**Battery toy robot lantern**

**Who and why**
- For a toy wholesaler who sells to market stalls and toy shops for the lantern festival. The price is agreed anew each season, and late goods are worthless.
- An astronaut robot that runs and spins on the floor, lifts its arms, flashes and plays a tune. A child can also carry it by a cord from a hand-held stick.
- A cheap product: cost comes before refinement. 100,000 a year.

**What it must do**
- Run at 0.2 m/s or more on hard indoor floors, over tile edges of 1 mm.
- Find its own way on after bumping into something.
- Lift both arms through at least 75°, up and down in 2 to 3 seconds. A child may hold or force them without harm.
- Show light at the face, forehead and chest.

**Limits**
- At most 250 mm tall, 160 mm across the arms, and 400 g with cells.
- 4.5 V from AA cells (IEC LR6, at most 14.5 by 50.5 mm).
- The cord's hold on the toy takes a 50 N pull.
- The switch takes a 3 N push.
- Survives a fall of 750 mm to a hard floor.
- No screw heads visible from the front.
- EN IEC 62115: cells reached only with a tool, and the cover's fastener stays with the cover.

**Who makes it**
- A plastic toy moulder. Moulds should open in one straight pull; side actions are rare exceptions.
- Seasonal workers assemble it at benches with electric screwdrivers.

# The design

**What the floor and the child ask**

I allow 253 g for the toy and 70 g for its cells, so 323 g, or 3.2 N. Rolling drag at 3 % of that is about 0.1 N, which is nothing for a small motor. The hard demands are getting away from a wall without paying for electronics, and arms that a child will grab.

Two motors with a bump sensor would steer well, but they add a motor, a driver and wiring. Fixed wheels with a castor simply push at the wall. I choose a turret that swivels without end under the foot, with only its left wheel driven. The wheel stands 11.6 mm off the turret's axis. The upright shaft that drives it through 2:1 adds a reaction worth half the 9 mm wheel radius, so each newton of thrust turns the turret with 11.6 + 4.5 = 16.1 mN m.

The body must hold the turret's heading in free running and let go at an obstacle. The turret lies 12 mm ahead of the shell seam and two idlers 26 mm behind it. With the weight near the seam, the turret carries 26/38 of 3.2 N, or 2.2 N. The gearbox stands on a dry ring of 11.6 mm mean radius. At a friction of 0.16 that gives 2.2 × 0.16 × 11.6 = 4 mN m. Free running asks 0.095 × 16.1, about 1.5 mN m, so the heading holds. Against a wall the tyre grips to about 0.66 N and gives 11 mN m, so the turret swings to a free way. When it stands askew the robot circles, and at the extreme it spins round its idlers. No wire enters the turret, so nothing limits its turns.

**One motor for wheel and arms**

A second motor for the arms would again cost a driver and leads. One 130 motor, at 8,000 rpm and 0.6 mN m, drives everything. An 8:24 crown pair and an 8:40 spur pair bring the upright main shaft to 15:1. At its foot, 10:20 turns the wheel axle. The 18 mm tyre runs at 267 rpm, or 0.25 m/s.

Higher up, a single-start worm turns a 24-tooth crank wheel, 360:1 from the motor, so one stroke takes 2.7 s. Teeth of 0.6 mm module keep the wheel to 15.6 mm across; at 0.7 mm it would be 18.2 mm and not fit the gearbox. A crank pin at 4.7 mm moves a slotted slider through 9.4 mm, and its rack turns a pinion of 12 mm pitch diameter through 9.4/6 rad, nearly 90°. A plain link would need a lever of 6.65 mm for that angle. At the ends of travel its working arm would fall to 4.7 mm, where the rack keeps 6 mm. The stroke starts 10° forward of plumb, because the thumbs then clear the legs by about 2 mm.

Each arm is about 17 g at some 25 mm, or 4 mN m. Both ask 8/6 = 1.3 N at the rack, 6.3 mN m at the crank and, with the worm at 27 %, about 1 mN m on the main shaft. The floor drive adds about 0.4 mN m. The motor gives 0.6 × 15 × 0.8 = 7.2 mN m, which leaves ample room.

The worm can't be driven backwards, so a forced arm would strip teeth. Each shoulder therefore has a clutch with twelve 1 mm detents, pressed together by a spring with up to 2.9 N. At a mean radius of 4.7 mm and a flank factor of about 1.9 it slips near 26 mN m, which is a third of a newton at the fingertips, 78 mm out. The hub rides out with its arm and clicks over. The spring and its screw sit inside the tube that carries the arm, where they take no room of their own. With both clutches slipping the main shaft needs about 7 mN m, far below the 33 mN m at stall. The crank wheel then takes 52/6 × 4.7 = 41 mN m, or 5.7 N on a tooth. That is about 15 MPa at its root, averaged along the tooth, or a quarter of what acetal bears.

**Cells, board and leads**

Three cells side by side need 43.5 by 50.5 mm. Behind the turret the foot has only about 32 mm of depth, so they stand upright in the back, behind a door. The door's screw has a 1.6 mm waist that hangs in a 1.8 mm hole, so it stays with the door.

The board stands on a mast of the gearbox behind the visor, where its own two LEDs light the face. Separate 5 mm LEDs light the forehead and chest. The toy draws about 0.4 A, but the rail may reach 1.4 A and the slide switch is rated for 0.5 A. The switch therefore carries only 1 mA, to a MOSFET that makes and breaks the rail. A resettable fuse cuts off a stalled motor. Leads from the body rise through the neck to keyed plugs, and forks hold the motor's and the switch's off the shoulder shafts. Only the two lamp plugs can be swapped, which does no harm.

**Shells that hide their screws**

Helmet, body and arms each part into a front and a back half in the plane of the shoulders. Left and right halves would put a seam down the face. Here every shell screw enters from behind, and each half leaves its mould in one pull. Walls are 1.6 mm ABS, with 2° of lean at the seam, 1° on the helmet, and 0.7° on bosses. One 2.3 by 8 mm thread-forming screw serves 28 places, so a worker rarely changes bits.

The cord's eye lies in that seam and would wedge it open. Inside the crest the cord passes under a 3.4 mm peg of the front half, whose end enters a socket in the back half. Even as a cantilever, with the cord at the far side of its eye and 2.5 mm out, 50 N gives 125 N mm over 3.9 mm³, or 32 MPa, about three quarters of what ABS bears.

**Materials and moulds**

At 100,000 a year nearly everything is injection moulded. Gears, slider, clutches and turret are acetal, which slides well on steel and, at these loads, also serves against itself. Visor and chest window are clear blue polystyrene; the ears, hands and belly emblem are polycarbonate, because they stick out and take falls. Wheels are polypropylene, and the turret's two have TPE tyres. The stick is extruded tube with glued caps.

The shafts are headed from wire, the round ones with steps or a collar where gears and wheel stop, so a press finds the right place without a gauge. Contacts are stamped brass. Only the worm and the arm hub need side pins in their moulds. Motor, speaker, switch, LEDs, pins and screws are bought.

**Putting it together**

The turret closes round its axle and the main shaft's foot. Crank wheel, gear train, slider and shoulder group are laid in the open front of the gearbox, and its back, with the motor, closes over them. This drive and the sole go into the body front, and the back closes it. The arms close round their hubs. The helmet follows: its front is set on the neck, the lamp plugged in, the cord's loop slipped under the peg, the speaker plugged in and the back screwed on. Cells and door come last. The same screws open it for service.

One step needs care. A rack laid one tooth out shifts the arms by 15°, and to the wrong side the thumbs can rub on the legs, so the final test must watch a full stroke.

**Check against the brief**

- Speed: met, 0.25 m/s at the motor's loaded speed.
- Tile edges of 1 mm: missed. The underside clears them: its lowest point is the trough under the axle's crown, 1.5 mm up. But the turret's free wheel needs 1.1 × 0.5 = 0.55 N to climb one. At 11.6 mm off the axis that alone turns the turret with 6.4 mN m, the thrust that pushes it over adds up to 0.55 × 16.1 = 8.9, and the ring holds only 4, so the robot may turn aside as at a wall. The smaller idlers then need 1.0 × 0.6 = 0.6 N, nearly all that the driven tyre grips, and this thrust turns the turret with 9.7 mN m. A ring that held all 15 would never let go at a wall's 11. Before release the free wheel's tyre must become slightly smaller, which leaves most of its load to the driven one while the idlers keep the body upright, and the ring must grip harder; how much has to be worked out and tried, as the turret must still let go at a wall. The model has neither yet.
- Finding a way on, and spinning: to be tested. It rests on a dry ring. Grease there could drop the friction to 0.05 and the hold to 1.3 mN m, below the 1.5 mN m of drag, so how the gearbox's grease is kept off it has to be settled before release.
- Arms: angle met, about 88° after play. Time not yet shown: a stroke takes 2.7 s at 8,000 rpm, and under this light load the motor may run near 10,000 rpm and take 360/10,000 min, or 2.2 s. A crank wheel of 20 teeth would take only 1.8 s there, so it has 24. That still clears 2 s by only 0.16 s on an estimated speed, so it must be timed on fresh cells; if it is too quick, the motor needs a slower winding. Forcing them: clutch torque to be tested. Each click also leaves an arm 30° off until it is pushed back, and the thumb's room at the leg must be tried there too.
- Lights: met at face, forehead and chest. Tune: a 29 mm speaker in the back of the helmet plays it; loudness to be tested.
- Height: met, 220 mm to the crest and about 225 mm over the cord. Width: met, 138 mm across the arms.
- Mass: met on the estimate of 323 g; to be weighed.
- Supply: met, three AA cells in series, with room for the largest.
- Cord, 50 N: met at the peg by the working above; the crest and the neck's hold on the helmet are to be tested.
- Switch, 3 N: at the knob's tip, 10 mm out, this pulls with about 2 N on one of two screws 15 mm apart. Met.
- Fall of 750 mm: to be tested. The ears stand 8 mm proud and are my first worry. In brittle polystyrene their splinters could cut a child, so they are polycarbonate like the hands, at a slightly higher price. The visor and chest window are polystyrene behind raised rims; if they splinter, they must change to polycarbonate too.
- No screws in front: met on the shells. The board's two screw heads stand behind the translucent visor; whether its pattern hides them is to be tested.
- Battery cover: met in layout; the full standard is to be tested.
- Straight-pull moulds: met but for two pieces.
- Bench assembly: met with screws, presses, glue and soldered leads, apart from the care that the rack needs.
- Cost and delivery: not costed or planned; pieces, moulds and bench time have to be priced, and the moulds' lead time set against the season, before an order is taken.

If someone holds the driven wheel fast, the stalled motor puts 33/2.5 = 13 N on one crown tooth until the fuse trips. That is about 35 MPa at its root, averaged along the tooth, or about half of what acetal bears. But the root thins from 1.74 mm at its outer end to 0.74 mm at the inner, which is stressed harder, so a stall test must show that it holds.

design.py (build123d, millimetres) builds the pieces and their assembly, and ends with product, the parts list, where each made piece names the folder of its shop programs. Its other words: bodies: what moves as one, the first standing still; joins: how the copies of a body hold; joints: a tree, each at 0 in the pose drawn; loops: pins that close a linkage; couples: gears, screws, belts and cables; rolls: how it runs on the floor; springs: their two ends; cables: drawn only; order: each copy with the way it comes from, and how far; show: about six seconds of the product at work; along: threaded on before the wire is fixed; yearly: how many are made in a year; spec: the ratings, loads, sizes and flows of such a product; drives: what moves each axis; tools: tool points with their payload. Part 1 of 3:

FILE: design.py
"""Battery toy robot lantern: an astronaut that runs and spins on a bump-and-go turret, lifts its arms, flashes and plays a tune."""

import math
from bisect import bisect
from collections import namedtuple
from functools import cache
from itertools import accumulate

from build123d import *


# The shells part on y = 0. Outlines are (x, z) as seen from the front.
FRONT, BACK = -1, 1
LEFT, RIGHT = 1, -1  # the robot's own left is +x
HANDS = (RIGHT, LEFT)

# Mouldings
WALL = 1.6
DRAFT, BORE_DRAFT = 0.7, 0.55
LEAN = 2  # draft of the sculpted shells at their seam
PAST = 2  # a sculpted form runs this far past the seam
FAR = 60  # clear of every shell
GAP = 0.05  # between trim and the shell it lies on
TIGHT, KNURL_TIGHT, MOTOR_TIGHT, TYRE_TIGHT = 0.08, 0.03, 0.055, 0.4  # interference of a press fit; over a knurl; on the motor's shaft; of a tyre
RUNNING, GLUED, SNUG = 0.2, 0.06, 0.04  # play of a wheel on its pin; of a glued seat; of a seat that locates
CLAMPED = 0.04  # squeeze of a split seat

# Screwed joints: 2.3 mm thread-forming screws, and 2 mm at the switch and the clutches
SCREW_D, SCREW_LONG, SMALL_SCREW_D, SMALL_SCREW_LONG = 2.3, 8, 2, 5
PILOT_D, SMALL_PILOT_D, CLEAR_D, BOSS_D = 1.8, 1.55, 2.5, 4.8
WELL_D, WELL_BORE, WELL_FLOOR, SPIGOT = 7.6, 4.9, 1.5, 1
WASHER_D, WASHER_T = 6, 0.6  # of a washer head
CAPTIVE_LONG, CAPTIVE_WAIST, CAPTIVE_WAIST_D = 12, 6.5, 1.6  # the door's screw stays in the door (EN IEC 62115)

# A row is one level section of a sculpted form: half width, depth to the front and to the back, fullness (2 is an
# ellipse), how far it drops from the seam to its deepest point, and the middle of its two lobes with the cleft between.
Row = namedtuple("Row", "z half front back full drop lobe cleft centre", defaults=(2, 0, 0, 0, 0))
CREASE = None

# Body
SOLE_CLEAR = 3
BODY = [
    Row(SOLE_CLEAR, 49, 52.5, 43, 2, -0.6, 18.5, 10.5), Row(7, 49, 52.2, 43, 2, 0, 18.5, 10.2), Row(10.8, 48.8, 51.4, 42.6, 2, 0.4, 18.5, 9.7),
    Row(13, 48.2, 49.8, 41.8, 2, 0.6, 18.3, 9.1), Row(14, 47, 47.6, 40.5, 2, 0.7, 18, 8.5), CREASE,  # welt
    Row(20, 45.8, 46.4, 39.5, 2, 0.6, 17, 7.5), Row(26.5, 43.5, 43.5, 38, 2.1, 0.5, 15.5, 6), Row(32, 40.2, 38.5, 35.6, 2.2, 0.4, 12, 3.5), CREASE,  # boots
    Row(33, 41, 40.3, 36.6, 2.2, -0.2, 11, 2.2), CREASE,
    Row(39, 40.6, 39.3, 36.3, 2.2, 0.6, 11, 2.2), Row(44.4, 39.7, 37.6, 35.3, 2.2, 1.8, 11, 2.3), Row(47.5, 38.1, 34.9, 33.3, 2.2, 2.9, 11, 2.4),
    Row(49, 35.4, 31.5, 30, 2.2, 3.6, 11, 2.6), CREASE,  # shins
    Row(56, 34.3, 29.6, 27, 2.2, 7.2, 11, 2.4), Row(63, 33.8, 27.6, 24.5, 2.2, 11.2, 10, 2), CREASE,  # hips
    Row(64.5, 34.1, 29.6, 25.5, 2.2, 11.2), CREASE,
    Row(72, 35.3, 31.5, 26, 2.3, 7), Row(81, 37.6, 31.5, 26.5, 2.5, 3), Row(91, 39.9, 31.3, 27, 2.8, 1), Row(101, 40.4, 30, 27, 3, 0.5),
    Row(110, 40.2, 26.8, 25, 3.1, 0.5), Row(117, 39.3, 21, 20.5, 3.1, 0.5), Row(121.4, 37, 13.5, 13.5, 3.1, 0.5)]  # belly and chest
BOOTS, CHEST = 1, 6  # tiers of the body
NECK_HALF, NECK_DEPTH, NECK_FULL, NECK_FLANGE = 22, 17.5, 2.6, 2
NECK_FOOT, NECK_FLANGE_Z, NECK_TOP = 112, 124, 135
TOE_CAP = [(-35, 14.4), (35, 14.4), (38.6, 21), (38.2, 31.2), (-38.2, 31.2), (-38.6, 21)]
TOE_GRILLE = [(12.6, 21), (24, 20), (34.8, 19.2), (37, 30.4), (8.4, 30.6)]
TOE_RIBS, TOE_RIB_PITCH = 4, 2.7
SHIN_PAD = [(15, 34.8), (29, 34.4), (26, 42.3), (15.4, 42.3)]
HIP_POCKET = [(10.8, 46.4), (22, 46.8), (22, 53.8), (10.8, 52.2)]
STRAP = [(27, 106.6), (33, 106.6), (33, 126), (24, 126)]
BREASTPLATE = [(0, 114.4), (13, 114.1), (22.5, 112.4), (30, 107.4), (33.8, 97), (33, 86), (29, 80), (22.5, 78.3), (15, 81), (7, 85), (0, 86)]
BREASTPLATE_RISE = 1.4
FRAME_OUTSIDE = [(0, 113.4), (12.5, 113.1), (21.2, 111.5), (28.3, 106.8), (31.6, 98), (30, 89.4), (25.7, 85.2), (19.9, 85), (13, 88.3), (6.3, 91.9), (0, 93)]
FRAME_INSIDE = [(0, 108.4), (13, 107.7), (20.2, 105.8), (25, 101.4), (26, 95), (23.6, 91.2), (19.6, 91), (12.9, 94.8), (6.7, 97.8), (0, 98.8)]
FRAME_HEIGHT, WINDOW_LAP = 2.6, 1.1
FRAME_PEGS, PEG_D, PEG_END = [(hand * x, z) for hand in HANDS for x, z in ((28.4, 101.4), (16, 88.9))], 2.1, 4
DIAMOND_WIDE, DIAMOND_HIGH, DIAMOND_GROOVE, DIAMOND_RISE = 4, 5, 0.6, 0.35
EMBLEM_Z, EMBLEM_D, EMBLEM_SEAT, EMBLEM_RIM, EMBLEM_HEIGHT = 71.2, 34, -27.6, 4, 7.4
EMBLEM_BUTTON_D, EMBLEM_SLOT, EMBLEM_GROOVE_Y = 12.4, 2.2, 2
EMBLEM_NOTCH, EMBLEM_NOTCH_ANGLE, EMBLEM_CORNER = 3.8, 10, 2
BODY_SCREWS = [(hand * x, z, meet) for hand in HANDS for x, z, meet in ((35, 19.5, -19), (29.6, 81, -8), (14.5, 130, -2))]  # x, z, y of the joint

# Sole and idlers
SOLE_Z, SOLE_T, SOLE_LIP, SOLE_COLLAR_TOP = 5.2, 1.5, 2.6, 7.3
IDLER_X, IDLER_Y, IDLER_D, IDLER_WIDE, IDLER_PIN = 24, 26, 14, 5, 14
IDLER_SEAT = 5.6  # from the wheel's middle to each seat

# Battery bay for three AA cells (IEC LR6, 14.5 x 50.5 at most)
CELL_D, CELL_LONG, CELL_PITCH = 14.3, 50.3, 14.8
PACK_HALF, PACK_BOTTOM, PACK_TOP, PACK_FACE = 25.4, 45, 118.6, 31.2
BAY_HALF, BAY_BOTTOM, BAY_TOP, BAY_FLOOR = 22.3, 57, 112.4, 14.9
CELL_Y = BAY_FLOOR + CELL_D / 2
DOOR_LAP, DOOR_TAB_X, DOOR_TAB, DOOR_SCREW_Z, DOOR_CUP = 1.5, 7.4, 3.6, 52, 2
DOOR_SCREW_Y = PACK_FACE - WALL - DOOR_CUP + WELL_FLOOR  # under its head
CONTACT_T, CONTACT_HIGH, CONTACT_WIDE, TANG_WIDE, TERMINAL_TAG = 0.5, 11.4, 11, 2.4, 5
CONTACT_CORNER, CONTACT_PILOT_D, CONTACT_PILOT_Y = 0.5, 1.6, 2.2
BAY_FLOOR_T, BARB, BARB_LONG = 1.5, 0.35, 1.8
CONTACT_SPRING_D, CONTACT_SPRING_WIRE, CONTACT_SPRING_FREE = 4.8, 0.45, 8
CONTACT_SPRING_LONG = BAY_TOP - BAY_BOTTOM - CELL_LONG - 2 * CONTACT_T
BRIDGES = [(-CELL_PITCH / 2, BAY_TOP - CONTACT_T), (CELL_PITCH / 2, BAY_BOTTOM)]  # x of a plate's middle, and its z at an end of the bay
TERMINALS = [(-CELL_PITCH, BAY_BOTTOM), (CELL_PITCH, BAY_TOP - CONTACT_T)]
SWITCH_X, SWITCH_Y, SWITCH_Z, SWITCH_HOLES, SWITCH_THROW = -13, 27.5, 40, 15, 3
SWITCH_EAR, SWITCH_DEEP, SWITCH_PIN, SWITCH_KNOB, SWITCH_HOLE_D = 0.5, 5.5, 3, 10, 2.2  # SS12F15G10

# Helmet: radius and height of its profile
HELMET = [(29.5, 122.3), (37.5, 129.5), (43.4, 142), (46.1, 157), (45.9, 169), (42.6, 183.5), (34.7, 197), (20, 208.3), (0, 213)]
HELMET_Z, HELMET_SET, HELMET_FLOOR = 167, 0.8, 4  # its middle; how far each half's axis lies past the seam; slope of its floor
# Beads run over the crown: angle from the top, half width, height
CREST_BASE = [(-6, 8.8, 3.6), (3, 8.6, 3.5), (12, 8.3, 3.4), (21, 8, 3.2), (30, 7.7, 3), (38, 7.4, 2.8), (45, 7.1, 2.7), (51, 6.5, 2.5), (55.5, 5.2, 2), (58.5, 3.4, 0.9), (60, 1.5, -0.6)]
CREST = [(-6, 5, 7.3), (3, 4.8, 7), (12, 4.6, 6.4), (21, 4.4, 5.7), (30, 4.2, 4.9), (38, 3.9, 4.1), (44, 2.8, 1.9)]
RIDGE_X, RIDGE = 21.3, [(-6, 5.5, 3.1), (4, 5.3, 2.9), (14, 5.2, 2.6), (24, 5.2, 2.2), (32, 5.2, 1.8), (37, 5.3, 1.4), (41, 4.9, 0.8), (43.5, 2.6, -1.2)]
EYE_Z, EYE_D = 215.6, 3
CORD_PEG_Z, CORD_PEG_D, CORD_PEG_TIP_D, CORD_PEG_END, CORD_PEG_PLAY = 214, 3.4, 2.4, 7, 0.4  # inside the crest, the cord passes under a peg that bridges the seam
CORD_WEB, CORD_ROOM = 1, 1.6  # the peg's web and its socket's wall; they end this far from the seam
LAMP_Z, LAMP_BOSS, LAMP_BOSS_RISE, LAMP_SEAT = 198.2, (4.3, 5.2), 6, -27.4
EAR_Z, EAR_D, EAR_TIP, EAR_FLANGE_D, EAR_FLANGE_T = 166, 32, 56, 34, 1.2
COLLAR_D, COLLAR_X = 37.6, 47.6
BROW_TOP = [(0, 188), (13, 187), (25, 183.8), (38, 177.6)]
BROW_BOTTOM = [(0, 174.8), (19, 173.8), (31, 171.6), (40.6, 168.6)]
BROW_SWELL, BROW_END = 0.6, -22.6  # more thickness toward its ends; where they stop
BROW_RISE, BROW_POSTS, BROW_POST_END = 2.4, [(hand * 19, 179.6) for hand in HANDS], -31.5
VISOR_TOP = [(0, 176.4), (19, 175.2), (29, 173.6), (36, 171.6)]
VISOR_BOTTOM = [(0, 151.2), (13.2, 151.8), (26, 154.4), (33.6, 158.2), (35.9, 163), (36, 171.6)]
VISOR_T, VISOR_LAP, VISOR_UPPER = 1.4, 1.8, [(0, 185.6), (19, 184.6), (29, 180), (37.6, 173.4)]
GUARD_OUTSIDE = [(0, 123.6), (12, 124), (23, 126), (31.4, 131.6), (37, 141), (40.4, 153), (41.4, 168)]
GUARD_INSIDE = [(0, 148.6), (4, 149.6), (13.4, 151.1), (26.3, 153.8), (34.1, 157.7), (36.5, 163), (36.7, 169.5)]
GUARD_RISE = 2.4
GUARD_HOLLOW = [(0, 146.2), (14, 148), (28, 150.6), (35.4, 150), (33.6, 141), (28.6, 133.4), (20, 128.6), (0, 126.6)]
KEEL, KEEL_SINK = [(113.6, 17, 1.2), (116, 18, 2.7), (120, 18.5, 3.1), (125, 18.5, 2.9), (130, 18, 2.4), (134, 17, 1.6)], 15
VENT = [(-8.2, 125.8), (8.2, 125.8), (9.8, 137.6), (-9.8, 137.6)]
VENT_LIP = [(-9.3, 134), (9.3, 134), (10, 137.9), (0, 136.9), (-10, 137.9)]
VENT_SLATS = [(131.4, 2), (128.7, 2), (125.8, 2.2)]  # lower edge, height
HELMET_SCREWS = [(hand * x, z, meet) for hand in HANDS for x, z, meet in ((28.5, 139, -15), (24.5, 192, -13))]
SPEAKER_D, SPEAKER_Z, SPEAKER_SEAT, SPEAKER_HOLE = 29, 166, 39, 2

# Arms, about the shoulder axis and hanging plumb
SHOULDER_Z, ARM_POSE, ARM_SWING = 105.5, 28, 90
ARM_LOW = 10  # the stroke starts this far forward of plumb, where the thumbs are clear of the legs
SHOULDER = [Row(41, 17.3, 16.5, 16.5, 2.1, -0.3, centre=-0.5), Row(49, 18.1, 17.2, 17.2, 2.1, centre=0.8), Row(58, 17.6, 16.6, 16.6, 2.1, centre=2),
            Row(64.5, 15, 14, 14, 2.1, centre=2.2), Row(68, 11, 10, 10, 2.1, 0.1, centre=2), Row(69.2, 7, 6, 6, 2.1, 0.2, centre=2)]  # rows along x
ARM_X, WRIST_Z = 55, -51
ARM = [Row(WRIST_Z, 9.8, 9, 9, 2.4, -0.2, centre=ARM_X), Row(-47.8, 10.2, 9.4, 9.4, 2.4, 0.1, centre=ARM_X), CREASE,  # cuff
       Row(-47.1, 9.8, 9, 9, 2.4, centre=ARM_X), CREASE, Row(-46.4, 10.5, 9.7, 9.7, 2.4, -0.1, centre=ARM_X), CREASE,
       Row(-40, 12, 11.4, 11.4, 2.5, centre=54.6), Row(-32, 12.7, 12.2, 12.2, 2.5, centre=54.7), Row(-24.5, 12, 11.6, 11.6, 2.5, 0.3, centre=ARM_X), CREASE,  # forearm
       Row(-23.6, 11.1, 10.6, 10.6, 2.5, 0.3, centre=ARM_X), CREASE, Row(-16, 11.6, 11.1, 11.1, 2.5, centre=ARM_X), Row(2, 11.2, 11.4, 11.4, 2.5, centre=ARM_X)]
FOREARM, UPPER_ARM = 3, 5  # tiers of the arm
SHOULDER_PAD = [(41.7, -0.4), (48, 0.1), (53, 2.1), (57, 5.4), (59.5, 9.5), (60.6, 13.4), (59.4, 16.6), (55, 17.5), (49, 16.8), (41.7, 14.8)]
ELBOW_POCKET, ELBOW_SINK = [(51, -23.2), (55.6, -23.2), (55.6, -19.1), (51, -19.1)], 0.6
FOREARM_PAD, FOREARM_RIBS, FOREARM_RIB_PITCH = [(50, -43.8), (57.4, -43.8), (58.4, -28.6), (49, -28.6)], 6, 2.4
TONGUE_WIDE, TONGUE_T, TONGUE_HOLE = 9, 3.6, BOSS_D + 0.25  # of the hand
HUB_SCREW, HAND_SCREW = (52, 0, 4.9), (ARM_X, -41, TONGUE_T / 2 + 0.1)  # x, z, y of the joint
ARM_SCREWS, SADDLE_X = (HUB_SCREW, HAND_SCREW), 57.4
PALM = [(WRIST_Z - 0.2, ARM_X, 8.4, 6.4), (-56, 55.5, 10.2, 6.6), (-61, 56.2, 10.9, 5.8), (-65.5, 57.2, 9.2, 4.3), (-69.5, 57.8, 5.6, 1.8)]  # z, x, half width, half depth
FINGERS = [((63.6, -62), (63.8, -72)), ((58.2, -61), (58, -74.4)), ((53, -63), (52.4, -73.6)), ((49.4, -58.5), (44.4, -68.4))]  # knuckle and tip; the last is the thumb
FINGER_D = 6.6
HAND_PLATE = [(50.4, -60.6), (61.4, -60.6), (60.4, -52.4), (50.8, -52.4)]
KNUCKLE_CREASE, CREASE_WIDE, CREASE_SINK = [(63.6, -60.6), (61.6, -61), (56, -61.2), (51.6, -61), (50.6, -60.8)], 0.9, 0.4

# Carrying stick, leaning on the left arm
STICK_D, STICK_WALL, STICK_LONG = 12, 0.9, 132
CAP_D, CAP_RIBS, TOP_CAP_LONG, END_CAP_LONG, NIPPLE_D, NIPPLE_LONG = 15.2, 16, 14, 10, 7, 6
STICK_TOP, STICK_LEAN, CORD_D = (46.4, -32, 167), 13.7, 1.2
CORD_BIGHT = [((CORD_PEG_D + CORD_D + RUNNING) / 2 * math.sin(t), 0, CORD_PEG_Z - (CORD_PEG_D + CORD_D + RUNNING) / 2 * math.cos(t)) for t in map(math.radians, (55, 0, -55))]  # under the peg
CORD_WAY = [(33.7, -22, 194.2), (22.2, -13, 210), (14.6, -6.5, 216.2), (8.5, -1.5, 217), (4.6, 0, 216.1), (2.7, 0, 214.4), *CORD_BIGHT, (-2.7, 0, 214.4), (-4.4, 0.2, 216.7), (-5.6, 0.5, 219.5),
            (-4.4, 1, 222.4), (-1, 1.5, 224), (6, 2.5, 224.6), (13.6, -2, 221.3), (22.8, -11, 210.8), (35.1, -21, 194)]

# Drive. One 130 motor: 8:24 and 8:40 to the main shaft, 10:20 to the driven wheel, 1:24 to the crank; the shafts run in greased seats
MODULE, PRESSURE_ANGLE, BACKLASH = 0.5, 20, 0.06
PINION_TEETH, CROWN_TEETH, MAIN_TEETH, PINION_SHIFT = 8, 24, 40, 0.3
TURRET_TEETH, AXLE_TEETH, SHOULDER_TEETH = 10, 20, 24
MOTOR_PINION_LONG, MAIN_GEAR_WIDE, TURRET_PINION_LONG, CRANK_WIDE, SHOULDER_PINION_WIDE = 4.5, 2.6, 4, 4, 5.6
MAIN_GEAR_FOOT, MAIN_GEAR_HUB, TURRET_PINION_HUB, CROWN_HUB = 1.2, 5.4, 2.3, 10.6
WORM_MODULE, WORM_D, WORM_LONG, CRANK_TEETH = 0.6, 8.4, 12, 24
SHAFT_D, SHAFT_EDGE = 2, 0.2
SEAT_D, PIN_SEAT_D = SHAFT_D + RUNNING, SHAFT_D + SNUG
NECK_STEP_D, GEAR_STEP_D, AXLE_COLLAR_D, AXLE_COLLAR_LONG = 3.2, 2.6, 3, 1.6  # steps of the shafts, on which the gears and the driven wheel stop
DRIVE_Y = -12  # the main shaft, and the seam of the gearbox
WHEEL_D, WHEEL_WIDE, WHEEL_X, RIM_D, AXLE_LONG, AXLE_SEAT_X, AXLE_STOP_X = 18, 5, 11.6, 14, 29, 8, -15.4
AXLE_Z = WHEEL_D / 2
TURRET_D, TURRET_FLANGE_D, TURRET_BOTTOM, TURRET_TOP, TURRET_T = 40, 43, SOLE_CLEAR, 20.4, 1.2
TURRET_NECK_D, TURRET_NECK_TOP, TURRET_RING_D, TURRET_SCREW_Y = 7, 25, 24.4, 12.5
MAIN_SHAFT_Z, MAIN_SHAFT_LONG, MAIN_GEAR_Z = 12.6, 60, 26.5
MESH_SET = 0.08  # each pair stands closer by this, for the play of its seats
CROWN_X, CROWN_Z, CROWN_PINION_LONG, CROWN_PIN_Z, CROWN_PIN = MODULE * (PINION_TEETH + MAIN_TEETH) / 2 - MESH_SET, 25.4, 4.2, 23.8, 20
CROWN_DISC, CROWN_ROOT, AXLE_CROWN_ROOT = 1.2, 2.7, 3.2  # thickness; from the pinion's axis to the crown's root
CROWN_RIM, AXLE_CROWN_X = 1.25, AXLE_CROWN_ROOT - MESH_SET  # beyond the pitch circle; its place on the axle
MOTOR_Y, MOTOR_Z = 2, CROWN_Z + CROWN_PINION_LONG + CROWN_DISC + CROWN_ROOT - MESH_SET
MOTOR_D, MOTOR_FLATS, MOTOR_LONG, MOTOR_END_D, MOTOR_SHAFT, MOTOR_TAG_X = 20, 15, 25, 10, 9.5, 7.6  # size 130 can
MOTOR_NOSE_D, MOTOR_NOSE_LONG = 6, 1.6
CRANK_X, CRANK_Z, CRANK_THROW, CRANK_PIN_D, CRANK_STUB_D = (WORM_D + WORM_MODULE * CRANK_TEETH) / 2, 64, 4.7, 2.4, 3.6
RACK_Y = -MODULE * SHOULDER_TEETH / 2
SLIDER_BACK, SLIDER_T, SLIDER_HALF, SLIDER_YOKE, SLIDER_BAR = RACK_Y - 1.25 * MODULE, 2, 4, 3.2, (77.6, 84.6)
YOKE_SLOT_HALF, YOKE_END_WALL, YOKE_GUIDE_T = CRANK_THROW + CRANK_PIN_D / 2 + 0.15, 0.9, 1
YOKE_END_X = CRANK_X - YOKE_SLOT_HALF - YOKE_END_WALL
SLIDER_POSE = math.radians(ARM_POSE - ARM_LOW - ARM_SWING / 2) * -RACK_Y
CRANK_POSE = math.degrees(math.asin(SLIDER_POSE / CRANK_THROW))
# The diameter of each step of a shaft, and where it ends
MAIN_SHAFT_STEPS = [(SHAFT_D, TURRET_PINION_LONG + TURRET_PINION_HUB), (NECK_STEP_D, MAIN_GEAR_Z - MAIN_GEAR_FOOT - MAIN_SHAFT_Z),
                    (GEAR_STEP_D, CRANK_Z - WORM_LONG / 2 - MAIN_SHAFT_Z), (SHAFT_D, MAIN_SHAFT_LONG)]
AXLE_STEPS = [(SHAFT_D, (AXLE_LONG - AXLE_COLLAR_LONG) / 2 + AXLE_SEAT_X), (AXLE_COLLAR_D, (AXLE_LONG + AXLE_COLLAR_LONG) / 2 + AXLE_SEAT_X), (SHAFT_D, AXLE_LONG)]

# Shoulder clutches. The dog is fast on its shaft; the hub rides out over the detents, against a spring under the dog's screw
HEX, SHOULDER_SHAFT_LONG, JOURNAL_D, JOURNAL_END, SHOULDER_WEB = 3, 30, 6.4, 7, 1.2
SHOULDER_SHAFT_END = SHOULDER_WEB / 2 + SHOULDER_SHAFT_LONG
DETENT_X, DETENTS, DETENT_HIGH = SHOULDER_SHAFT_END + WALL, 12, 1
DOG_D, DOG_DEEP, DOG_STEM_D, DOG_END = 6.6, 6.4, 4.4, 42.8
HUB_D, HUB_BORE, HUB_FLANGE_D, HUB_FLANGE_X, HUB_END, HUB_SEAT_X = 10, 6.6, 12.6, 35, 59, 36.5
CLUTCH_SPRING_D, CLUTCH_SPRING_WIRE, CLUTCH_SPRING_LONG, CLUTCH_SPRING_FREE = 5.8, 0.5, 8, 12.5
HUB_FLOOR_X = DOG_END - CLUTCH_SPRING_LONG

# Gearbox chambers: left, right, bottom, top, and the y of their front and rear faces
Chamber = namedtuple("Chamber", "x0 x1 z0 z1 front rear")
BOX_WALL, BOX_LUG = 1.4, 2.2
GEAR_CHAMBER = Chamber(-13.4, 23.2, 24, 41.8, -23.3, -0.7)
CRANK_CHAMBER = Chamber(-5.8, 19.6, GEAR_CHAMBER.z1 + BOX_WALL, 90, -18, -5)
RACK_CHAMBER = Chamber(-4.3, 4.3, 84, 117.4, DRIVE_Y, 7.2)
BOX_SCREWS = [(-17.6, 29), (27.4, 31), (-10, 67), (8.8, 96.5)]
BOX_MOUNTS = [(-11, 49.5), (25, 70), (-9.5, 92)]
TURRET_RING_Z = GEAR_CHAMBER.z0 - BOX_WALL  # the gearbox stands on the turret's ring
MAST_HALF, CHEST_LAMP_Z, CHEST_LAMP_SEAT = 7.6, 103.5, -19

# Board
BOARD_WIDE, BOARD_HIGH, BOARD_T, BOARD_Y, BOARD_Z = 40, 30, 1.6, -20, 160
BOARD_HOLES, BOARD_HOLE_D = [(0, 11), (0, -4)], 2.5
# A family of connectors: pins and their pitch, the socket's sizes, from its pins to its middle, and from the board to the back of its plug
Family = namedtuple("Family", "pins pitch wide deep high offset mated")
XH, PH = Family(3, 2.5, 9.9, 5.75, 7, 0.55, 9.8), Family(2, 2, 5.9, 4.5, 6, 0.55, 8)  # JST XH and PH
ZH, PICO = Family(2, 1.5, 4.5, 3.5, 4.5, 0.45, 5.6), Family(2, 1.25, 4.25, 3.2, 4.2, -0.45, 5.7)  # JST ZH and Molex PicoBlade
# On the board's back, each side of the mast: supply, speaker, chest lamp, forehead lamp and motor. Only the lamps' plugs fit each other's sockets.
SOCKETS = {"J1": (XH, -14, -11), "J2": (ZH, -14, 11), "J3": (PICO, 14, -11), "J4": (PICO, 14, 11), "J5": (PH, 14, -5)}
SOCKET_FLOOR, WIRE_D, WIRE_BEND, LOOM_Y = 1.2, 1, 6.5, 11
FORK_Z, SUPPLY_FORK_X, MOTOR_FORK_X = 93, -9.5, 2  # forks that hold the leads off the shoulder shaft


def slope(angle):
    return math.tan(math.radians(angle))


def polygon(points, radius=0):
    """A flat outline through the points, with rounded corners."""
    face = Face(Wire.make_polygon(points))
    face = face if face.normal_at().Z > 0 else Face(Wire.make_polygon(points[::-1]))
    return face.fillet_2d(radius, face.vertices()) if radius else face


def oblong_points(x0, x1, z0, z1):
    return [(x0, z0), (x1, z0), (x1, z1), (x0, z1)]


def oblong(x0, x1, z0, z1, radius=0):
    return polygon(oblong_points(x0, x1, z0, z1), radius)


def handed(points, hand):
    return [(hand * x, z) for x, z in points]


def across(half):
    """A symmetric curve from right to left, given its points from the middle outward."""
    return Edge.make_spline([Vector(p) for p in half[:0:-1] + handed(half, -1)])


def band(one, other):
    """The outline between two symmetric curves."""
    a, b = across(one), across(other)
    return Face(Wire([a, b, *(Edge.make_line(a @ t, b @ t) for t in (0, 1) if (a @ t - b @ t).length > 0.01)]))


def blob(half, grow=0):
    """A smooth symmetric outline, given its points from the top round to the bottom."""
    curve = Edge.make_spline([Vector(p) for p in half], [Vector(1, 0), Vector(-1, 0)], scale=False)
    points = [curve @ (k / 20) + Vector(0, 0, 1).cross(curve % (k / 20)) * grow for k in range(21)]
    return Face(Wire([Edge.make_spline(points + [Vector(-p.X, p.Y) for p in points[-2:0:-1]], periodic=True)]))


def bow(points, radius):
    """The outline between a smooth curve through the points and its chord, with the two corners rounded."""
    curve = Edge.make_spline([Vector(p) for p in points])
    face = Face(Wire([curve, Edge.make_line(curve @ 1, curve @ 0)]))
    return face.fillet_2d(radius, face.vertices())


def diamonds(outline):
    """The light-spreading pattern within an outline."""
    box, size = outline.bounding_box(), 1 - DIAMOND_GROOVE * math.hypot(1 / DIAMOND_WIDE, 1 / DIAMOND_HIGH)
    corners = [(DIAMOND_WIDE / 2, 0), (0, DIAMOND_HIGH / 2), (-DIAMOND_WIDE / 2, 0), (0, -DIAMOND_HIGH / 2)]
    columns, rows = int(box.max.X / DIAMOND_WIDE * 2) + 1, int(box.size.Y / DIAMOND_HIGH * 2) + 1
    tiles = [polygon([(i * DIAMOND_WIDE / 2 + size * x, box.min.Y + k * DIAMOND_HIGH / 2 + size * z) for x, z in corners])
             for i in range(-columns, columns + 1) for k in range(rows + 1) if (i + k) % 2]
    return [tile for tile in common(Compound(tiles), outline).faces() if tile.area > tiles[0].area / 2]


def common(one, other):
    shared = one.intersect(other)
    return Compound(list(shared)) if isinstance(shared, list) else shared


def joined(first, *others):
    return first.fuse(*others).solid()


def prism(outline, y0, y1, draft=0):
    """An outline drawn along y from y0 to y1, narrowing by the draft on its way."""
    solid = Solid.extrude(Plane.XZ.offset(-y0) * outline, (0, y1 - y0, 0))
    sides = [face for face in solid.faces() if abs(face.normal_at().Y) < 0.5]
    return solid.draft(sides, Plane((0, y0, 0), z_dir=(0, y1 - y0, 0)), draft) if draft else solid


def turned(profile, place):
    """A profile of (radius, height) revolved about the normal of a plane."""
    return place * Solid.revolve(Plane.XZ * polygon(profile), 360, Axis.Z)


def along_y(x, z):
    return Plane((x, 0, z), x_dir=(0.6, 0, 0.8), z_dir=(0, 1, 0))


def along_x(hand, y, z, side=FRONT):
    return Plane((0, y, z), x_dir=(0, -side, 0), z_dir=(hand, 0, 0))


def post(x, z, d, tip, root, draft=DRAFT):
    """A round post along y, of diameter d at its tip."""
    return turned([(0, tip), (d / 2, tip), (d / 2 + abs(root - tip) * slope(draft), root), (0, root)], along_y(x, z))


def boss(x, z, tip, root, pilot=PILOT_D):
    """A screw boss with its pilot hole and lead-in."""
    lead, long, mouth = math.copysign(0.3, root - tip), abs(root - tip), pilot / 2 + 0.04
    return turned([(mouth + 0.3, tip), (BOSS_D / 2, tip), (BOSS_D / 2 + long * slope(DRAFT), root), (mouth - long * slope(BORE_DRAFT), root), (mouth, tip + lead)], along_y(x, z))


def well(x, z, meet, spigot=SPIGOT):
    return post(x, z, WELL_D, meet - spigot, FAR)


def well_bore(x, z, meet):
    """The socket for the boss, the screw's hole and the room for its head."""
    socket, floor = BOSS_D / 2 + 0.1, meet + WELL_FLOOR
    return turned([(0, meet - 2 * SPIGOT), (socket + 0.3, meet - 2 * SPIGOT), (socket, meet), (CLEAR_D / 2, meet), (CLEAR_D / 2, floor), (WELL_BORE / 2, floor),
                   (WELL_BORE / 2 + (FAR - floor) * slope(DRAFT), FAR), (0, FAR)], along_y(x, z))


def beyond_seam(side):
    """All that lies on the other half's side of the seam."""
    return prism(oblong(-200, 200, -200, 300), 0, -side * 100)


def section(row, side):
    """One half of a row: two curves from the seam round to the middle, closed behind the seam."""
    depth, reach, lean = row.front if side == FRONT else row.back, row.half - row.lobe, slope(LEAN)
    turns = [k * math.pi / 400 for k in range(201)]
    rises = [math.sin(t) ** (2 / row.full) for t in turns]
    fine = [(row.half + lean * PAST, -PAST)]
    fine += [(row.lobe + (reach - lean * depth * r) * abs(math.cos(t)) ** (2 / row.full), depth * r) for t, r in zip(turns, rises)]
    fine += [(row.lobe * (1 - k / 20), depth - row.cleft * (k / 20) ** 2) for k in range(1, 21) if row.lobe]
    run = [0, *accumulate(math.dist(a, b) for a, b in zip(fine, fine[1:]))]
    spots = [(bisect(run, s := run[-1] * k / 8) - 1, s) for k in range(1, 8)]
    points = [fine[0], *([u + (v - u) * (s - run[i]) / (run[i + 1] - run[i]) for u, v in zip(fine[i], fine[i + 1])] for i, s in spots), (0, depth - row.cleft)]
    ways = [(-lean, 1), (-1, -2 * row.cleft / (row.lobe or 1))]
    edges = []
    for hand in (1, -1):
        lay = lambda x, y: Vector(hand * x, side * y, -row.drop * y / depth)
        places = [lay(*p) + Vector(row.centre, 0, row.z) for p in points]
        ends = [lay(*way) * (hand * run[-1] / 8 / math.hypot(*way)) for way in ways]
        edges.append(Edge.make_spline(places[::hand], ends[::hand], parameters=list(range(9)), scale=False))
    return Wire([*edges, Edge.make_line(edges[1] @ 1, edges[0] @ 0)])


def tiers(rows):
    """The runs of rows from crease to crease."""
    runs = [[]]
    for row in rows:
        runs.append([runs[-1][-1]]) if row is CREASE else runs[-1].append(row)
    return runs


def lofted(rows, side):
    """One half of a sculpted form: a loft for each tier, closed at both ends."""
    runs = tiers(rows)
    faces = [face for run in runs for face in Shell.make_loft([section(row, side) for row in run], ruled=len(run) == 2).faces()]
    return Solid(Shell([*faces, Face(section(runs[0][0], side)), Face(section(runs[-1][-1], side))]))


def shrunk(rows, inset):
    """The rows of the form that lies an even wall inside."""
    given, out = [row for row in rows if row], []

    def inside(size, drop, z):
        line = [(row.z - drop * row.drop, getattr(row, size)) for row in given]

        def at(level):
            k = min(max(bisect(line, (level, 0)), 1), len(line) - 1)
            (z0, a), (z1, b) = line[k - 1], line[k]
            return a + (b - a) * min(max((level - z0) / (z1 - z0), 0), 1)
        return min(at(z + inset * math.sin(t / 8)) - inset * math.cos(t / 8) for t in range(-12, 13))

    for k, row in enumerate(given):
        near = [(a, b) for a, b in zip(given, given[1:]) if row in (a, b)]
        lift = inset * sum(math.sin(math.atan2(b.half + b.front - a.half - a.front, 2 * (b.z - a.z))) for a, b in near) / 2
        z = row.z + (inset if k == 0 else -inset if k == len(given) - 1 else lift)
        cleft = row.cleft + inset * (math.hypot(1, 2 * row.cleft / (row.lobe or 1)) - 1)
        out.append(row._replace(z=z, half=inside("half", 0, z), front=inside("front", 1, z - row.drop), back=inside("back", 1, z - row.drop), cleft=cleft))
    inner = iter(out)
    return [row and next(inner) for row in rows] if inset else rows


def raised(form, outline, rise, radius=0):
    """Relief on the front of a form: the outline stands proud by the rise, with its edge rounded."""
    outlines = outline if isinstance(outline, list) else [outline]
    pads = common(Compound([prism(one, -0.5, -FAR) for one in outlines]), Pos(0, -rise, 0) * form).solids()
    if not radius:
        return list(pads)
    rim = lambda pad: [edge for face in pad.faces() if abs(face.normal_at().Y) < 0.001 for edge in face.edges() if max((edge @ t).Y for t in (0, 0.5, 1)) < -4]
    return [pad.fillet(radius, rim(pad)) for pad in pads]


def sunk(form, outline, depth):
    """What a recess takes from the front of a form."""
    return prism(outline, -1, -FAR).cut(Pos(0, depth, 0) * form)


def ovals(sections):
    """A smooth solid through ellipses: plane, half width along its x, half height."""
    return Solid.make_loft([Wire([Edge.make_spline([place.from_local_coords((a * math.sin(t * math.pi / 6), -b * math.cos(t * math.pi / 6), 0)) for t in range(12)],
                                                   periodic=True, parameters=list(range(13)))]) for place, a, b in sections])


def depth_at(form, x, z, side=FRONT):
    """The y of a form's skin at x, z."""
    return side * max(side * point.Y for point, _ in form.find_intersection_points(Axis((x, 0, z), (0, 1, 0))))


# ---------------------------------------------------------------- helmet

@cache
def dome(side, inset=0):
    """The bare helmet, a wall's inset inside its skin."""
    profile = Edge.make_spline([Vector(p) for p in HELMET], [Vector(1, 0.7).normalized(), Vector(-1, 0)], scale=False)
    points = [profile @ (k / 12) + Vector(0, 0, 1).cross(profile % (k / 12)) * inset for k in range(13)]
    profile = Edge.make_spline(points, [profile % 0, profile % 1], scale=False)
    rim, floor = HELMET[0]
    floor += inset
    profile = profile.trim(min((abs((profile @ (k / 2000)).Y - floor), k / 2000) for k in range(100))[1], 1)
    middle = Vector(0, floor - rim * slope(HELMET_FLOOR))
    half = Face(Wire([profile, Edge.make_line(profile @ 1, middle), Edge.make_line(middle, profile @ 0)]))
    return Pos(0, -side * HELMET_SET, 0) * Rot(0, 0, -side * 90) * Solid.revolve(Plane.XZ * half, 360, Axis.Z)


def bead(x, rows, side, inset=0, sink=1.6):
    """A rounded ridge over the helmet, in the plane at x."""
    sections = []
    for angle, half, height in rows:
        if half > inset + 0.6:
            out = Vector(0, side * math.sin(math.radians(angle)), math.cos(math.radians(angle)))
            middle = Vector(x or 0.5, -side * HELMET_SET, HELMET_Z)
            skin = max((point for point, _ in dome(side).find_intersection_points(Axis(middle, out))), key=out.dot)
            sections.append((Plane(Vector(x, skin.Y, skin.Z) - out * (sink + inset), x_dir=(1, 0, 0), z_dir=Vector(1, 0, 0).cross(out)), half - inset, height + sink))
    return ovals(sections)


def collar(hand, side, inset):
    radius, face = COLLAR_D / 2 - inset, COLLAR_X - inset
    edge = 0.8 if not inset else 0.1
    return turned([(0, 36), (radius, 36), (radius, face - edge - 0.2), (radius - edge, face - 0.2), (EAR_D / 2 - 1, face + 0.1), (0, face + 0.1)], along_x(hand, -side * 0.2, EAR_Z, side))


@cache
def helmet_form(side, inset=0):
    """Dome, crest, ridges and ear collars; inside the front, also the hollow of the chin guard."""
    ends = -1 if inset else None
    parts = [bead(0, CREST_BASE[:ends], side, inset), *(bead(hand * RIDGE_X, RIDGE[:ends], side, inset, 3) for hand in HANDS), *(collar(hand, side, inset) for hand in HANDS)]
    if inset and side == FRONT:
        parts += raised(dome(side, inset), blob(GUARD_HOLLOW, WALL - inset), GUARD_RISE)
    return joined(joined(dome(side, inset), *parts), bead(0, CREST[:ends], side, inset))


def ear_opening(hand, side, grow=0, reach=2):
    return turned(oblong_points(0, EAR_D / 2 + 0.15 + grow, COLLAR_X - WALL - 1, COLLAR_X + reach), along_x(hand, 0, EAR_Z, side))


def ear_rib(hand, side):
    """The rib behind the ear's flange."""
    face = COLLAR_X - WALL - EAR_FLANGE_T - 0.3
    return turned([(EAR_D / 2 - 0.6, face - 1.1), (COLLAR_D / 2 - 0.5, face - 1.5), (COLLAR_D / 2 - 0.5, face + 0.2), (EAR_D / 2 - 0.6, face)], along_x(hand, 0, EAR_Z, side))


def neck_row(z, grow=0, drop=0):
    return Row(z, NECK_HALF + grow, NECK_DEPTH + grow, NECK_DEPTH + grow, NECK_FULL, drop)


def neck_opening(side, grow=0):
    return lofted([neck_row(NECK_FOOT, 0.2 + grow), neck_row(NECK_FLANGE_Z + 1, 0.2 + grow)], side)


def cord_eye(side, grow=0):
    return turned(oblong_points(0, EYE_D / 2 + grow, -12, 12), along_x(1, 0, EYE_Z, side))


def cord_peg():
    """Its end tapers."""
    radius = CORD_PEG_D / 2
    return turned([(0, CORD_PEG_END), (CORD_PEG_TIP_D / 2, CORD_PEG_END), (radius, CORD_ROOM), (radius + (FAR + CORD_ROOM) * slope(BORE_DRAFT), -FAR), (0, -FAR)], along_y(0, CORD_PEG_Z))


def cord_socket():
    """It takes the end of the front half's peg, so that both halves carry the cord."""
    bore, long = (CORD_PEG_D + CORD_PEG_PLAY) / 2, FAR - CORD_ROOM
    return turned([(bore + 0.3, CORD_ROOM), (bore + CORD_WEB, CORD_ROOM), (bore + CORD_WEB + long * slope(DRAFT), FAR), (bore - long * slope(BORE_DRAFT), FAR), (bore, CORD_ROOM + 0.3)],
                  along_y(0, CORD_PEG_Z))


def visor_window(grow=0):
    top = [(x + grow * x / VISOR_TOP[-1][0], z + grow) for x, z in VISOR_TOP]
    return band(top, [(x + grow * x / VISOR_TOP[-1][0], z - grow) for x, z in VISOR_BOTTOM[:-1]] + top[-1:])


def make_helmet_front():
    skin, guard = dome(FRONT), band(GUARD_INSIDE, GUARD_OUTSIDE)
    lamp_socket = post(0, LAMP_Z, 7.8, LAMP_SEAT, -FAR)
    peg, web = cord_peg(), rib(-CORD_WEB / 2, CORD_WEB / 2, CORD_PEG_Z, EYE_Z + 2 * EYE_D, -CORD_ROOM, -FAR)
    with BuildPart() as helmet:
        add(helmet_form(FRONT))
        add(raised(skin, guard, GUARD_RISE, 1.2))
        add(bead(0, KEEL, FRONT, sink=KEEL_SINK))
        add(raised(skin, polygon(VENT, 0.8), GUARD_RISE + 0.6))
        add(raised(skin, polygon(VENT_LIP, 1.4), GUARD_RISE + 2.4, 0.8))
        for z, high in VENT_SLATS:
            half = VENT[1][0] + (VENT[2][0] - VENT[1][0]) * (z - VENT[1][1]) / (VENT[2][1] - VENT[1][1]) - 0.3
            add(raised(skin, oblong(-half, half, z + 0.2, z + high - 0.2, 0.5), GUARD_RISE + 1.3))
        add(raised(skin, Face(Wire([Edge.make_ellipse(*LAMP_BOSS, Plane((0, LAMP_Z + 0.3, 0)))])), LAMP_BOSS_RISE, 0.9))
        add(beyond_seam(FRONT), mode=Mode.SUBTRACT)
        inside = [lamp_socket, peg, web, *(boss(x, z, meet, -FAR) for x, z, meet in HELMET_SCREWS), *(ear_rib(hand, FRONT) for hand in HANDS)]
        add(helmet_form(FRONT, WALL).cut(*inside), mode=Mode.SUBTRACT)
        add(common(peg, beyond_seam(FRONT)))
        add([prism(visor_window(), -12, -FAR), neck_opening(FRONT), cord_eye(FRONT).cut(peg), *(ear_opening(hand, FRONT) for hand in HANDS)], mode=Mode.SUBTRACT)
        add([post(x, z, BOSS_D + 0.4, -30, -FAR, 0) for x, z in BROW_POSTS], mode=Mode.SUBTRACT)
        add(post(0, LAMP_Z, 5 + GLUED, LAMP_SEAT + 0.1, -FAR, BORE_DRAFT), mode=Mode.SUBTRACT)  # 5 mm LED
    return helmet.part


def make_helmet_back():
    rim = SPEAKER_D / 2 + 0.15
    seat = turned([(rim - 1.2, FAR), (rim - 1, SPEAKER_SEAT), (rim, SPEAKER_SEAT), (rim + 0.1, SPEAKER_SEAT - 2.4), (rim + 1.2, SPEAKER_SEAT - 2.4), (rim + 1.6, FAR)], along_y(0, SPEAKER_Z))
    wells = [well(*screw) for screw in HELMET_SCREWS]
    with BuildPart() as helmet:
        add(helmet_form(BACK))
        add(beyond_seam(BACK), mode=Mode.SUBTRACT)
        add(helmet_form(BACK, WALL).cut(seat, cord_socket(), *wells, *(ear_rib(hand, BACK) for hand in HANDS)), mode=Mode.SUBTRACT)
        add([common(tube, beyond_seam(BACK)) for tube in wells])
        add([neck_opening(BACK), cord_eye(BACK), *(ear_opening(hand, BACK) for hand in HANDS), *(well_bore(*screw) for screw in HELMET_SCREWS)], mode=Mode.SUBTRACT)
        with BuildSketch(Plane.XZ.offset(-SPEAKER_SEAT)):
            with Locations((0, SPEAKER_Z)):
                Circle(SPEAKER_HOLE / 2)
                with PolarLocations(5, 6):
                    Circle(SPEAKER_HOLE / 2)
                with PolarLocations(10, 12):
                    Circle(SPEAKER_HOLE / 2)
        extrude(amount=-12, mode=Mode.SUBTRACT)
    return helmet.part


def make_brow_band():
    skin, face, outline = dome(FRONT), dome(FRONT, -BROW_SWELL), band(BROW_TOP, BROW_BOTTOM)
    with BuildPart() as brow:
        add(raised(face, outline.fillet_2d(1.4, outline.vertices()), BROW_RISE, 1))
        add(prism(oblong(-8, 8, BROW_TOP[0][1] - 2.6, BROW_TOP[0][1] + 2, 1), -30, -FAR).cut(Pos(0, 1 - BROW_RISE, 0) * face), mode=Mode.SUBTRACT)
        add((Pos(0, -GAP, 0) * skin).cut(*(boss(x, z, BROW_POST_END, -FAR) for x, z in BROW_POSTS)), mode=Mode.SUBTRACT)
        add(Pos(0, BROW_END, 0) * beyond_seam(FRONT), mode=Mode.SUBTRACT)
    return brow.part


def make_visor():
    face, flange = dome(FRONT, WALL + GAP), band(VISOR_UPPER, [(x * (1 + VISOR_LAP / 36), z - VISOR_LAP) for x, z in VISOR_BOTTOM[:-1]] + VISOR_UPPER[-1:])
    with BuildPart() as visor:
        add(raised(face, flange, 0))
        add(raised(face, diamonds(visor_window(-0.4)), DIAMOND_RISE))
        add(dome(FRONT, WALL + GAP + VISOR_T).cut(*(post(x, z, WELL_D + 0.2, BROW_POST_END + WELL_FLOOR, -FAR) for x, z in BROW_POSTS)), mode=Mode.SUBTRACT)
        for x, z in BROW_POSTS:  # cups for the brow's posts
            add([post(x, z, BOSS_D + 0.3, BROW_POST_END, -FAR), post(x, z, CLEAR_D, -20, -FAR, 0)], mode=Mode.SUBTRACT)
    return visor.part


def make_ear_dome():
    base, radius = COLLAR_X - WALL - EAR_FLANGE_T - 0.1, EAR_D / 2
    shoulder, tip, wall = COLLAR_X - base + 0.6, EAR_TIP - base, 1.3
    with BuildPart() as ear:
        with BuildSketch(Plane.XZ):
            with BuildLine():
                Polyline((radius - wall, 0), (EAR_FLANGE_D / 2, 0), (EAR_FLANGE_D / 2, EAR_FLANGE_T), (radius, EAR_FLANGE_T), (radius - 0.1, shoulder))
                RadiusArc((radius - 0.1, shoulder), (10.4, tip - 2.8), -9)
                Line((10.4, tip - 2.8), (9.8, tip - 2.2))
                TangentArc((0, tip), (9.8, tip - 2.2), tangent=(1, 0))
                Line((0, tip), (0, tip - wall))
                TangentArc((0, tip - wall), (9.4, tip - 3.7), tangent=(1, 0))
                RadiusArc((9.4, tip - 3.7), (radius - wall - 0.15, shoulder - 0.2), 8)
                Line((radius - wall - 0.15, shoulder - 0.2), (radius - wall, 0))
            make_face()
        revolve(axis=Axis.Z)
    return ear.part


# ---------------------------------------------------------------- body

@cache
def trunk(side):
    return lofted(BODY, side)


def tier(rows, number, side=FRONT):
    return lofted(tiers(rows)[number], side)


def neck(side, inset):
    """The neck, with the flange that holds the helmet; it is open at the top."""
    if inset:
        return lofted([neck_row(NECK_FOOT, -inset), neck_row(NECK_TOP + 2, -inset)], side)
    return lofted([neck_row(NECK_FOOT + 1), neck_row(NECK_FLANGE_Z, 0, -0.2), CREASE, neck_row(NECK_FLANGE_Z + 0.1, NECK_FLANGE, -0.2), CREASE,
                   neck_row(NECK_FLANGE_Z + 1.7, NECK_FLANGE, 0.2), CREASE, neck_row(NECK_FLANGE_Z + 2.1, 0, 0.2), CREASE, neck_row(NECK_TOP, 0, 0.3)], side)


def backpack(inset):
    """The flat back that holds the battery bay."""
    half, face = PACK_HALF - 2.2 * inset, PACK_FACE - 2 * inset
    return prism(oblong(-half, half, PACK_BOTTOM + inset, PACK_TOP - inset, 3 - inset), face, 8, -1)


@cache
def body_form(side, inset=0):
    """Foot, legs, torso and neck, a wall's inset inside the skin."""
    form = lofted(shrunk(BODY, inset), side)
    if side == BACK:
        return joined(form, neck(side, inset), backpack(inset))
    grilles = [polygon(handed(TOE_GRILLE, hand), 3).scale(0.75 - inset / 8, about=(hand * 24, 25.4, 0)) for hand in HANDS]
    hollows = raised(form, grilles, 1.6) if inset else []
    seat = EMBLEM_D / 2 + 0.15 + inset
    return joined(form, neck(side, inset), *hollows).cut(post(0, EMBLEM_Z, 2 * seat, EMBLEM_SEAT + inset, -FAR, 2))


def foot_outline(side, inset, z0, z1):
    """A slab of the foot's outline."""
    row = BODY[0]
    cleft = row.cleft + inset * (math.hypot(1, 2 * row.cleft / row.lobe) - 1)
    row = row._replace(half=row.half - inset, front=row.front - inset, back=row.back - inset, cleft=cleft, drop=0)
    return lofted([row._replace(z=z0), row._replace(z=z1)], side)


def sole_opening(side, grow=0):
    return foot_outline(side, WALL + SOLE_LIP - grow, -20, SOLE_Z + 1)


def hub_seat(hand, side):
    half = HUB_FLANGE_D / 2 + 0.3
    return rib(hand * HUB_SEAT_X, hand * 45, SHOULDER_Z - half, SHOULDER_Z + half, -side * 0.5, side * 22)


def hub_hole(hand, side, grow=0):
    return turned(oblong_points(0, HUB_D / 2 + 0.15 + grow, HUB_FLANGE_X - 1, 44), along_x(hand, 0, SHOULDER_Z, side))


def rib(x0, x1, z0, z1, tip, root):
    """A rib along y, of these sizes at its tip."""
    return prism(oblong(min(x0, x1), max(x0, x1), z0, z1), tip, root, -DRAFT)


def fork(x, tip, root):
    """Two prongs that a pair of leads is pushed between."""
    return [rib(x + way * (WIRE_D / 2 + 0.1), x + way * (WIRE_D / 2 + 1.4), FORK_Z - 2, FORK_Z + 2, tip, root) for way in (1, -1)]


def peg_end(x, z):
    return round(depth_at(trunk(FRONT), x, z) + PEG_END, 1)


def emblem_slots(wide):
    return [oblong(-wide / 2, wide / 2, *sorted(way * r for r in (EMBLEM_BUTTON_D / 2 + 0.4 + (EMBLEM_SLOT - wide) / 2, EMBLEM_D / 2 + 0.6))) for way in (1, -1)]

def make_body_front():
    skin, boots, chest = trunk(FRONT), tier(BODY, BOOTS), tier(BODY, CHEST)
    grilles = [polygon(handed(TOE_GRILLE, hand), 1) for hand in HANDS]
    with BuildPart() as body:
        add(body_form(FRONT))
        add(raised(skin, polygon(TOE_CAP, 2), 1.1))
        add(raised(boots, grilles, 1.7))
        slats = [oblong(-40, 40, z, z + TOE_RIB_PITCH - 0.8) for z in (20.1 + k * TOE_RIB_PITCH for k in range(TOE_RIBS))]
        add(raised(boots, list(common(Compound(slats), Compound([Face(g.outer_wire().offset_2d(-0.4)) for g in grilles])).faces()), 2.6))
        add(raised(skin, [polygon(handed(SHIN_PAD, hand), 1.6) for hand in HANDS], 1.6, 0.7))
        add(raised(skin, [polygon(handed(HIP_POCKET, hand), 1) for hand in HANDS], 1.6))
        add(raised(chest, [polygon(handed(STRAP, hand), 2.8) for hand in HANDS], 1.1, 0.6))
        plate = raised(chest, blob(BREASTPLATE), BREASTPLATE_RISE, 0.9)[0]
        add(plate.cut(prism(blob(FRAME_INSIDE, WINDOW_LAP + 0.15), 0, -FAR), post(0, EMBLEM_Z, EMBLEM_D + 0.7, 0, -FAR, 0)))
        add([prism(Pos(0, EMBLEM_Z) * slot, EMBLEM_SEAT + 0.5, EMBLEM_SEAT - EMBLEM_RIM - 0.4, DRAFT) for slot in emblem_slots(EMBLEM_SLOT - 0.3)])
        add(beyond_seam(FRONT), mode=Mode.SUBTRACT)
        inside = [*(boss(x, z, meet, -FAR) for x, z, meet in BODY_SCREWS), *(boss(x, z, DRIVE_Y - WALL, -FAR) for x, z in BOX_MOUNTS),
                  *(post(x, z, BOSS_D - 0.2, peg_end(x, z), -FAR) for x, z in FRAME_PEGS), *(hub_seat(hand, FRONT) for hand in HANDS),
                  *(rib(hand * 18, hand * 19, SOLE_Z + SOLE_T + 0.2, SOLE_Z + SOLE_T + 3.4, -45, -FAR) for hand in HANDS)]
        add(body_form(FRONT, WALL).cut(*inside), mode=Mode.SUBTRACT)
        add([sole_opening(FRONT), prism(blob(FRAME_INSIDE), -22, -FAR), *(hub_hole(hand, FRONT) for hand in HANDS)], mode=Mode.SUBTRACT)
        add([post(0, EMBLEM_Z, CLEAR_D, -20, -FAR, 0), *(post(x, z, PEG_D + 0.1, peg_end(x, z) + 0.5, -FAR) for x, z in FRAME_PEGS)], mode=Mode.SUBTRACT)
    return body.part


def bay(grow=0):
    """The room for the cells."""
    return prism(oblong(-BAY_HALF - grow, BAY_HALF + grow, BAY_BOTTOM - grow, BAY_TOP + grow, 0.8 + grow), BAY_FLOOR - grow, FAR, -DRAFT)


def door_outline(grow=0):
    half, low, high, ear = BAY_HALF + DOOR_LAP + grow, BAY_BOTTOM - DOOR_LAP - grow, BAY_TOP + DOOR_LAP + grow, 5 + grow
    return polygon([(-half, low), (-ear - 1, low), (-ear, DOOR_SCREW_Z - ear + 0.4), (ear, DOOR_SCREW_Z - ear + 0.4), (ear + 1, low), (half, low), (half, high), (-half, high)], 1.5)


def tab_notches():
    return [prism(oblong(hand * DOOR_TAB_X - DOOR_TAB / 2 - 0.2, hand * DOOR_TAB_X + DOOR_TAB / 2 + 0.2, BAY_TOP - 1, BAY_TOP + DOOR_LAP + 0.45), PACK_FACE - 6, FAR) for hand in HANDS]


def door_cup(grow=0):
    return post(0, DOOR_SCREW_Z, WELL_D + 0.4 + 2 * grow, PACK_FACE - WALL - DOOR_CUP - grow, FAR, 8)


def door_screw_bore():
    """Room for the screw's waist, and the pilot hole beyond it."""
    waist, clear = DOOR_SCREW_Y - CAPTIVE_WAIST, CLEAR_D / 2
    return turned([(0, BAY_FLOOR), (PILOT_D / 2, BAY_FLOOR), (PILOT_D / 2, waist), (clear, waist + 0.4), (clear + (FAR - waist) * slope(DRAFT), FAR), (0, FAR)], along_y(0, DOOR_SCREW_Z))


def make_body_back():
    wells = [well(*screw) for screw in BODY_SCREWS]
    pin_top, screw_tip = IDLER_D / 2 + SHAFT_D / 2, DOOR_SCREW_Y - CAPTIVE_LONG - 0.5
    tangs = [(x + way * pitch / 2, z) for places, pitch in ((BRIDGES, CELL_PITCH), (TERMINALS, 0)) for x, z in places for way in ((1, -1) if pitch else (1,))]
    with BuildPart() as body:
        add(body_form(BACK))
        add(beyond_seam(BACK), mode=Mode.SUBTRACT)
        inside = [*wells, *(hub_seat(hand, BACK) for hand in HANDS),
                  prism(oblong(-BAY_HALF - 1.9, BAY_HALF + 1.9, BAY_BOTTOM - 1.9, BAY_TOP + 1.8, 2.4), PACK_FACE, BAY_FLOOR - BAY_FLOOR_T, DRAFT),
                  door_cup(1.3), post(0, DOOR_SCREW_Z, BOSS_D, screw_tip, FAR), rib(-1.6, 1.6, DOOR_SCREW_Z, BAY_BOTTOM - 1, screw_tip + 0.4, PACK_FACE - 1),
                  *fork(SUPPLY_FORK_X, LOOM_Y - 1.4, BAY_FLOOR - 1),
                  *(boss(SWITCH_X + way * SWITCH_HOLES / 2, SWITCH_Z, SWITCH_Y, FAR, SMALL_PILOT_D) for way in (1, -1)),
                  *(rib(x - 0.6, x + 0.6, pin_top + 0.1, pin_top + 6.6, IDLER_Y - 3, FAR) for hand in HANDS for x in (hand * IDLER_X - IDLER_SEAT, hand * IDLER_X + IDLER_SEAT))]
        add(body_form(BACK, WALL).cut(*inside), mode=Mode.SUBTRACT)
        add([common(tube, beyond_seam(BACK)) for tube in wells])
        add([sole_opening(BACK), *(hub_hole(hand, BACK) for hand in HANDS), *(well_bore(*screw) for screw in BODY_SCREWS)], mode=Mode.SUBTRACT)
        dividers = [prism(oblong(hand * CELL_PITCH / 2 - 1, hand * CELL_PITCH / 2 + 1, BAY_BOTTOM + 8, BAY_TOP - 8), BAY_FLOOR - 1, BAY_FLOOR + 3, 8) for hand in HANDS]
        add([bay().cut(*dividers), prism(door_outline(0.2), PACK_FACE - WALL, FAR), door_cup(), *tab_notches()], mode=Mode.SUBTRACT)
        add(door_screw_bore(), mode=Mode.SUBTRACT)
        add([prism(oblong(x - (TANG_WIDE - TIGHT) / 2, x + (TANG_WIDE - TIGHT) / 2, z, z + CONTACT_T), BAY_FLOOR - 2, BAY_FLOOR + 0.5) for x, z in tangs], mode=Mode.SUBTRACT)
        add(prism(oblong(SWITCH_X - 3.3, SWITCH_X + 3.3, SWITCH_Z - 1.9, SWITCH_Z + 1.9, 0.5), SWITCH_Y, FAR), mode=Mode.SUBTRACT)
    return body.part


def make_chest_frame():
    chest = tier(BODY, CHEST)
    ring = Face(blob(FRAME_OUTSIDE).outer_wire(), [blob(FRAME_INSIDE).outer_wire()])
    with BuildPart() as frame:
        add(raised(chest, ring, BREASTPLATE_RISE + GAP + FRAME_HEIGHT, 1.5))
        pegs = [post(x, z, PEG_D, peg_end(x, z), -FAR) for x, z in FRAME_PEGS]
        add((Pos(0, -BREASTPLATE_RISE - GAP, 0) * chest).cut(*pegs), mode=Mode.SUBTRACT)
        add(prism(oblong(-40, 40, 70, 125), 0, -8), mode=Mode.SUBTRACT)
    return frame.part


def make_chest_window():
    chest = tier(BODY, CHEST)
    with BuildPart() as window:
        add(raised(chest, blob(FRAME_INSIDE, WINDOW_LAP), BREASTPLATE_RISE))
        add(raised(chest, diamonds(blob(FRAME_INSIDE, -0.4)), BREASTPLATE_RISE + DIAMOND_RISE))
        add(Pos(0, -GAP, 0) * chest, mode=Mode.SUBTRACT)
    return window.part


def emblem_dome(inset=0):
    radius, rim, top = EMBLEM_D / 2 - inset, EMBLEM_RIM - inset * 0.6, EMBLEM_HEIGHT - inset
    with BuildPart() as cap:
        with BuildSketch(Plane.XZ):
            with BuildLine():
                Polyline((0, top), (0, -inset), (radius, -inset), (radius - 0.2, rim))
                TangentArc((0, top), (radius - 0.2, rim), tangent=(1, 0))
            make_face()
        revolve(axis=Axis.Z)
    return cap.part
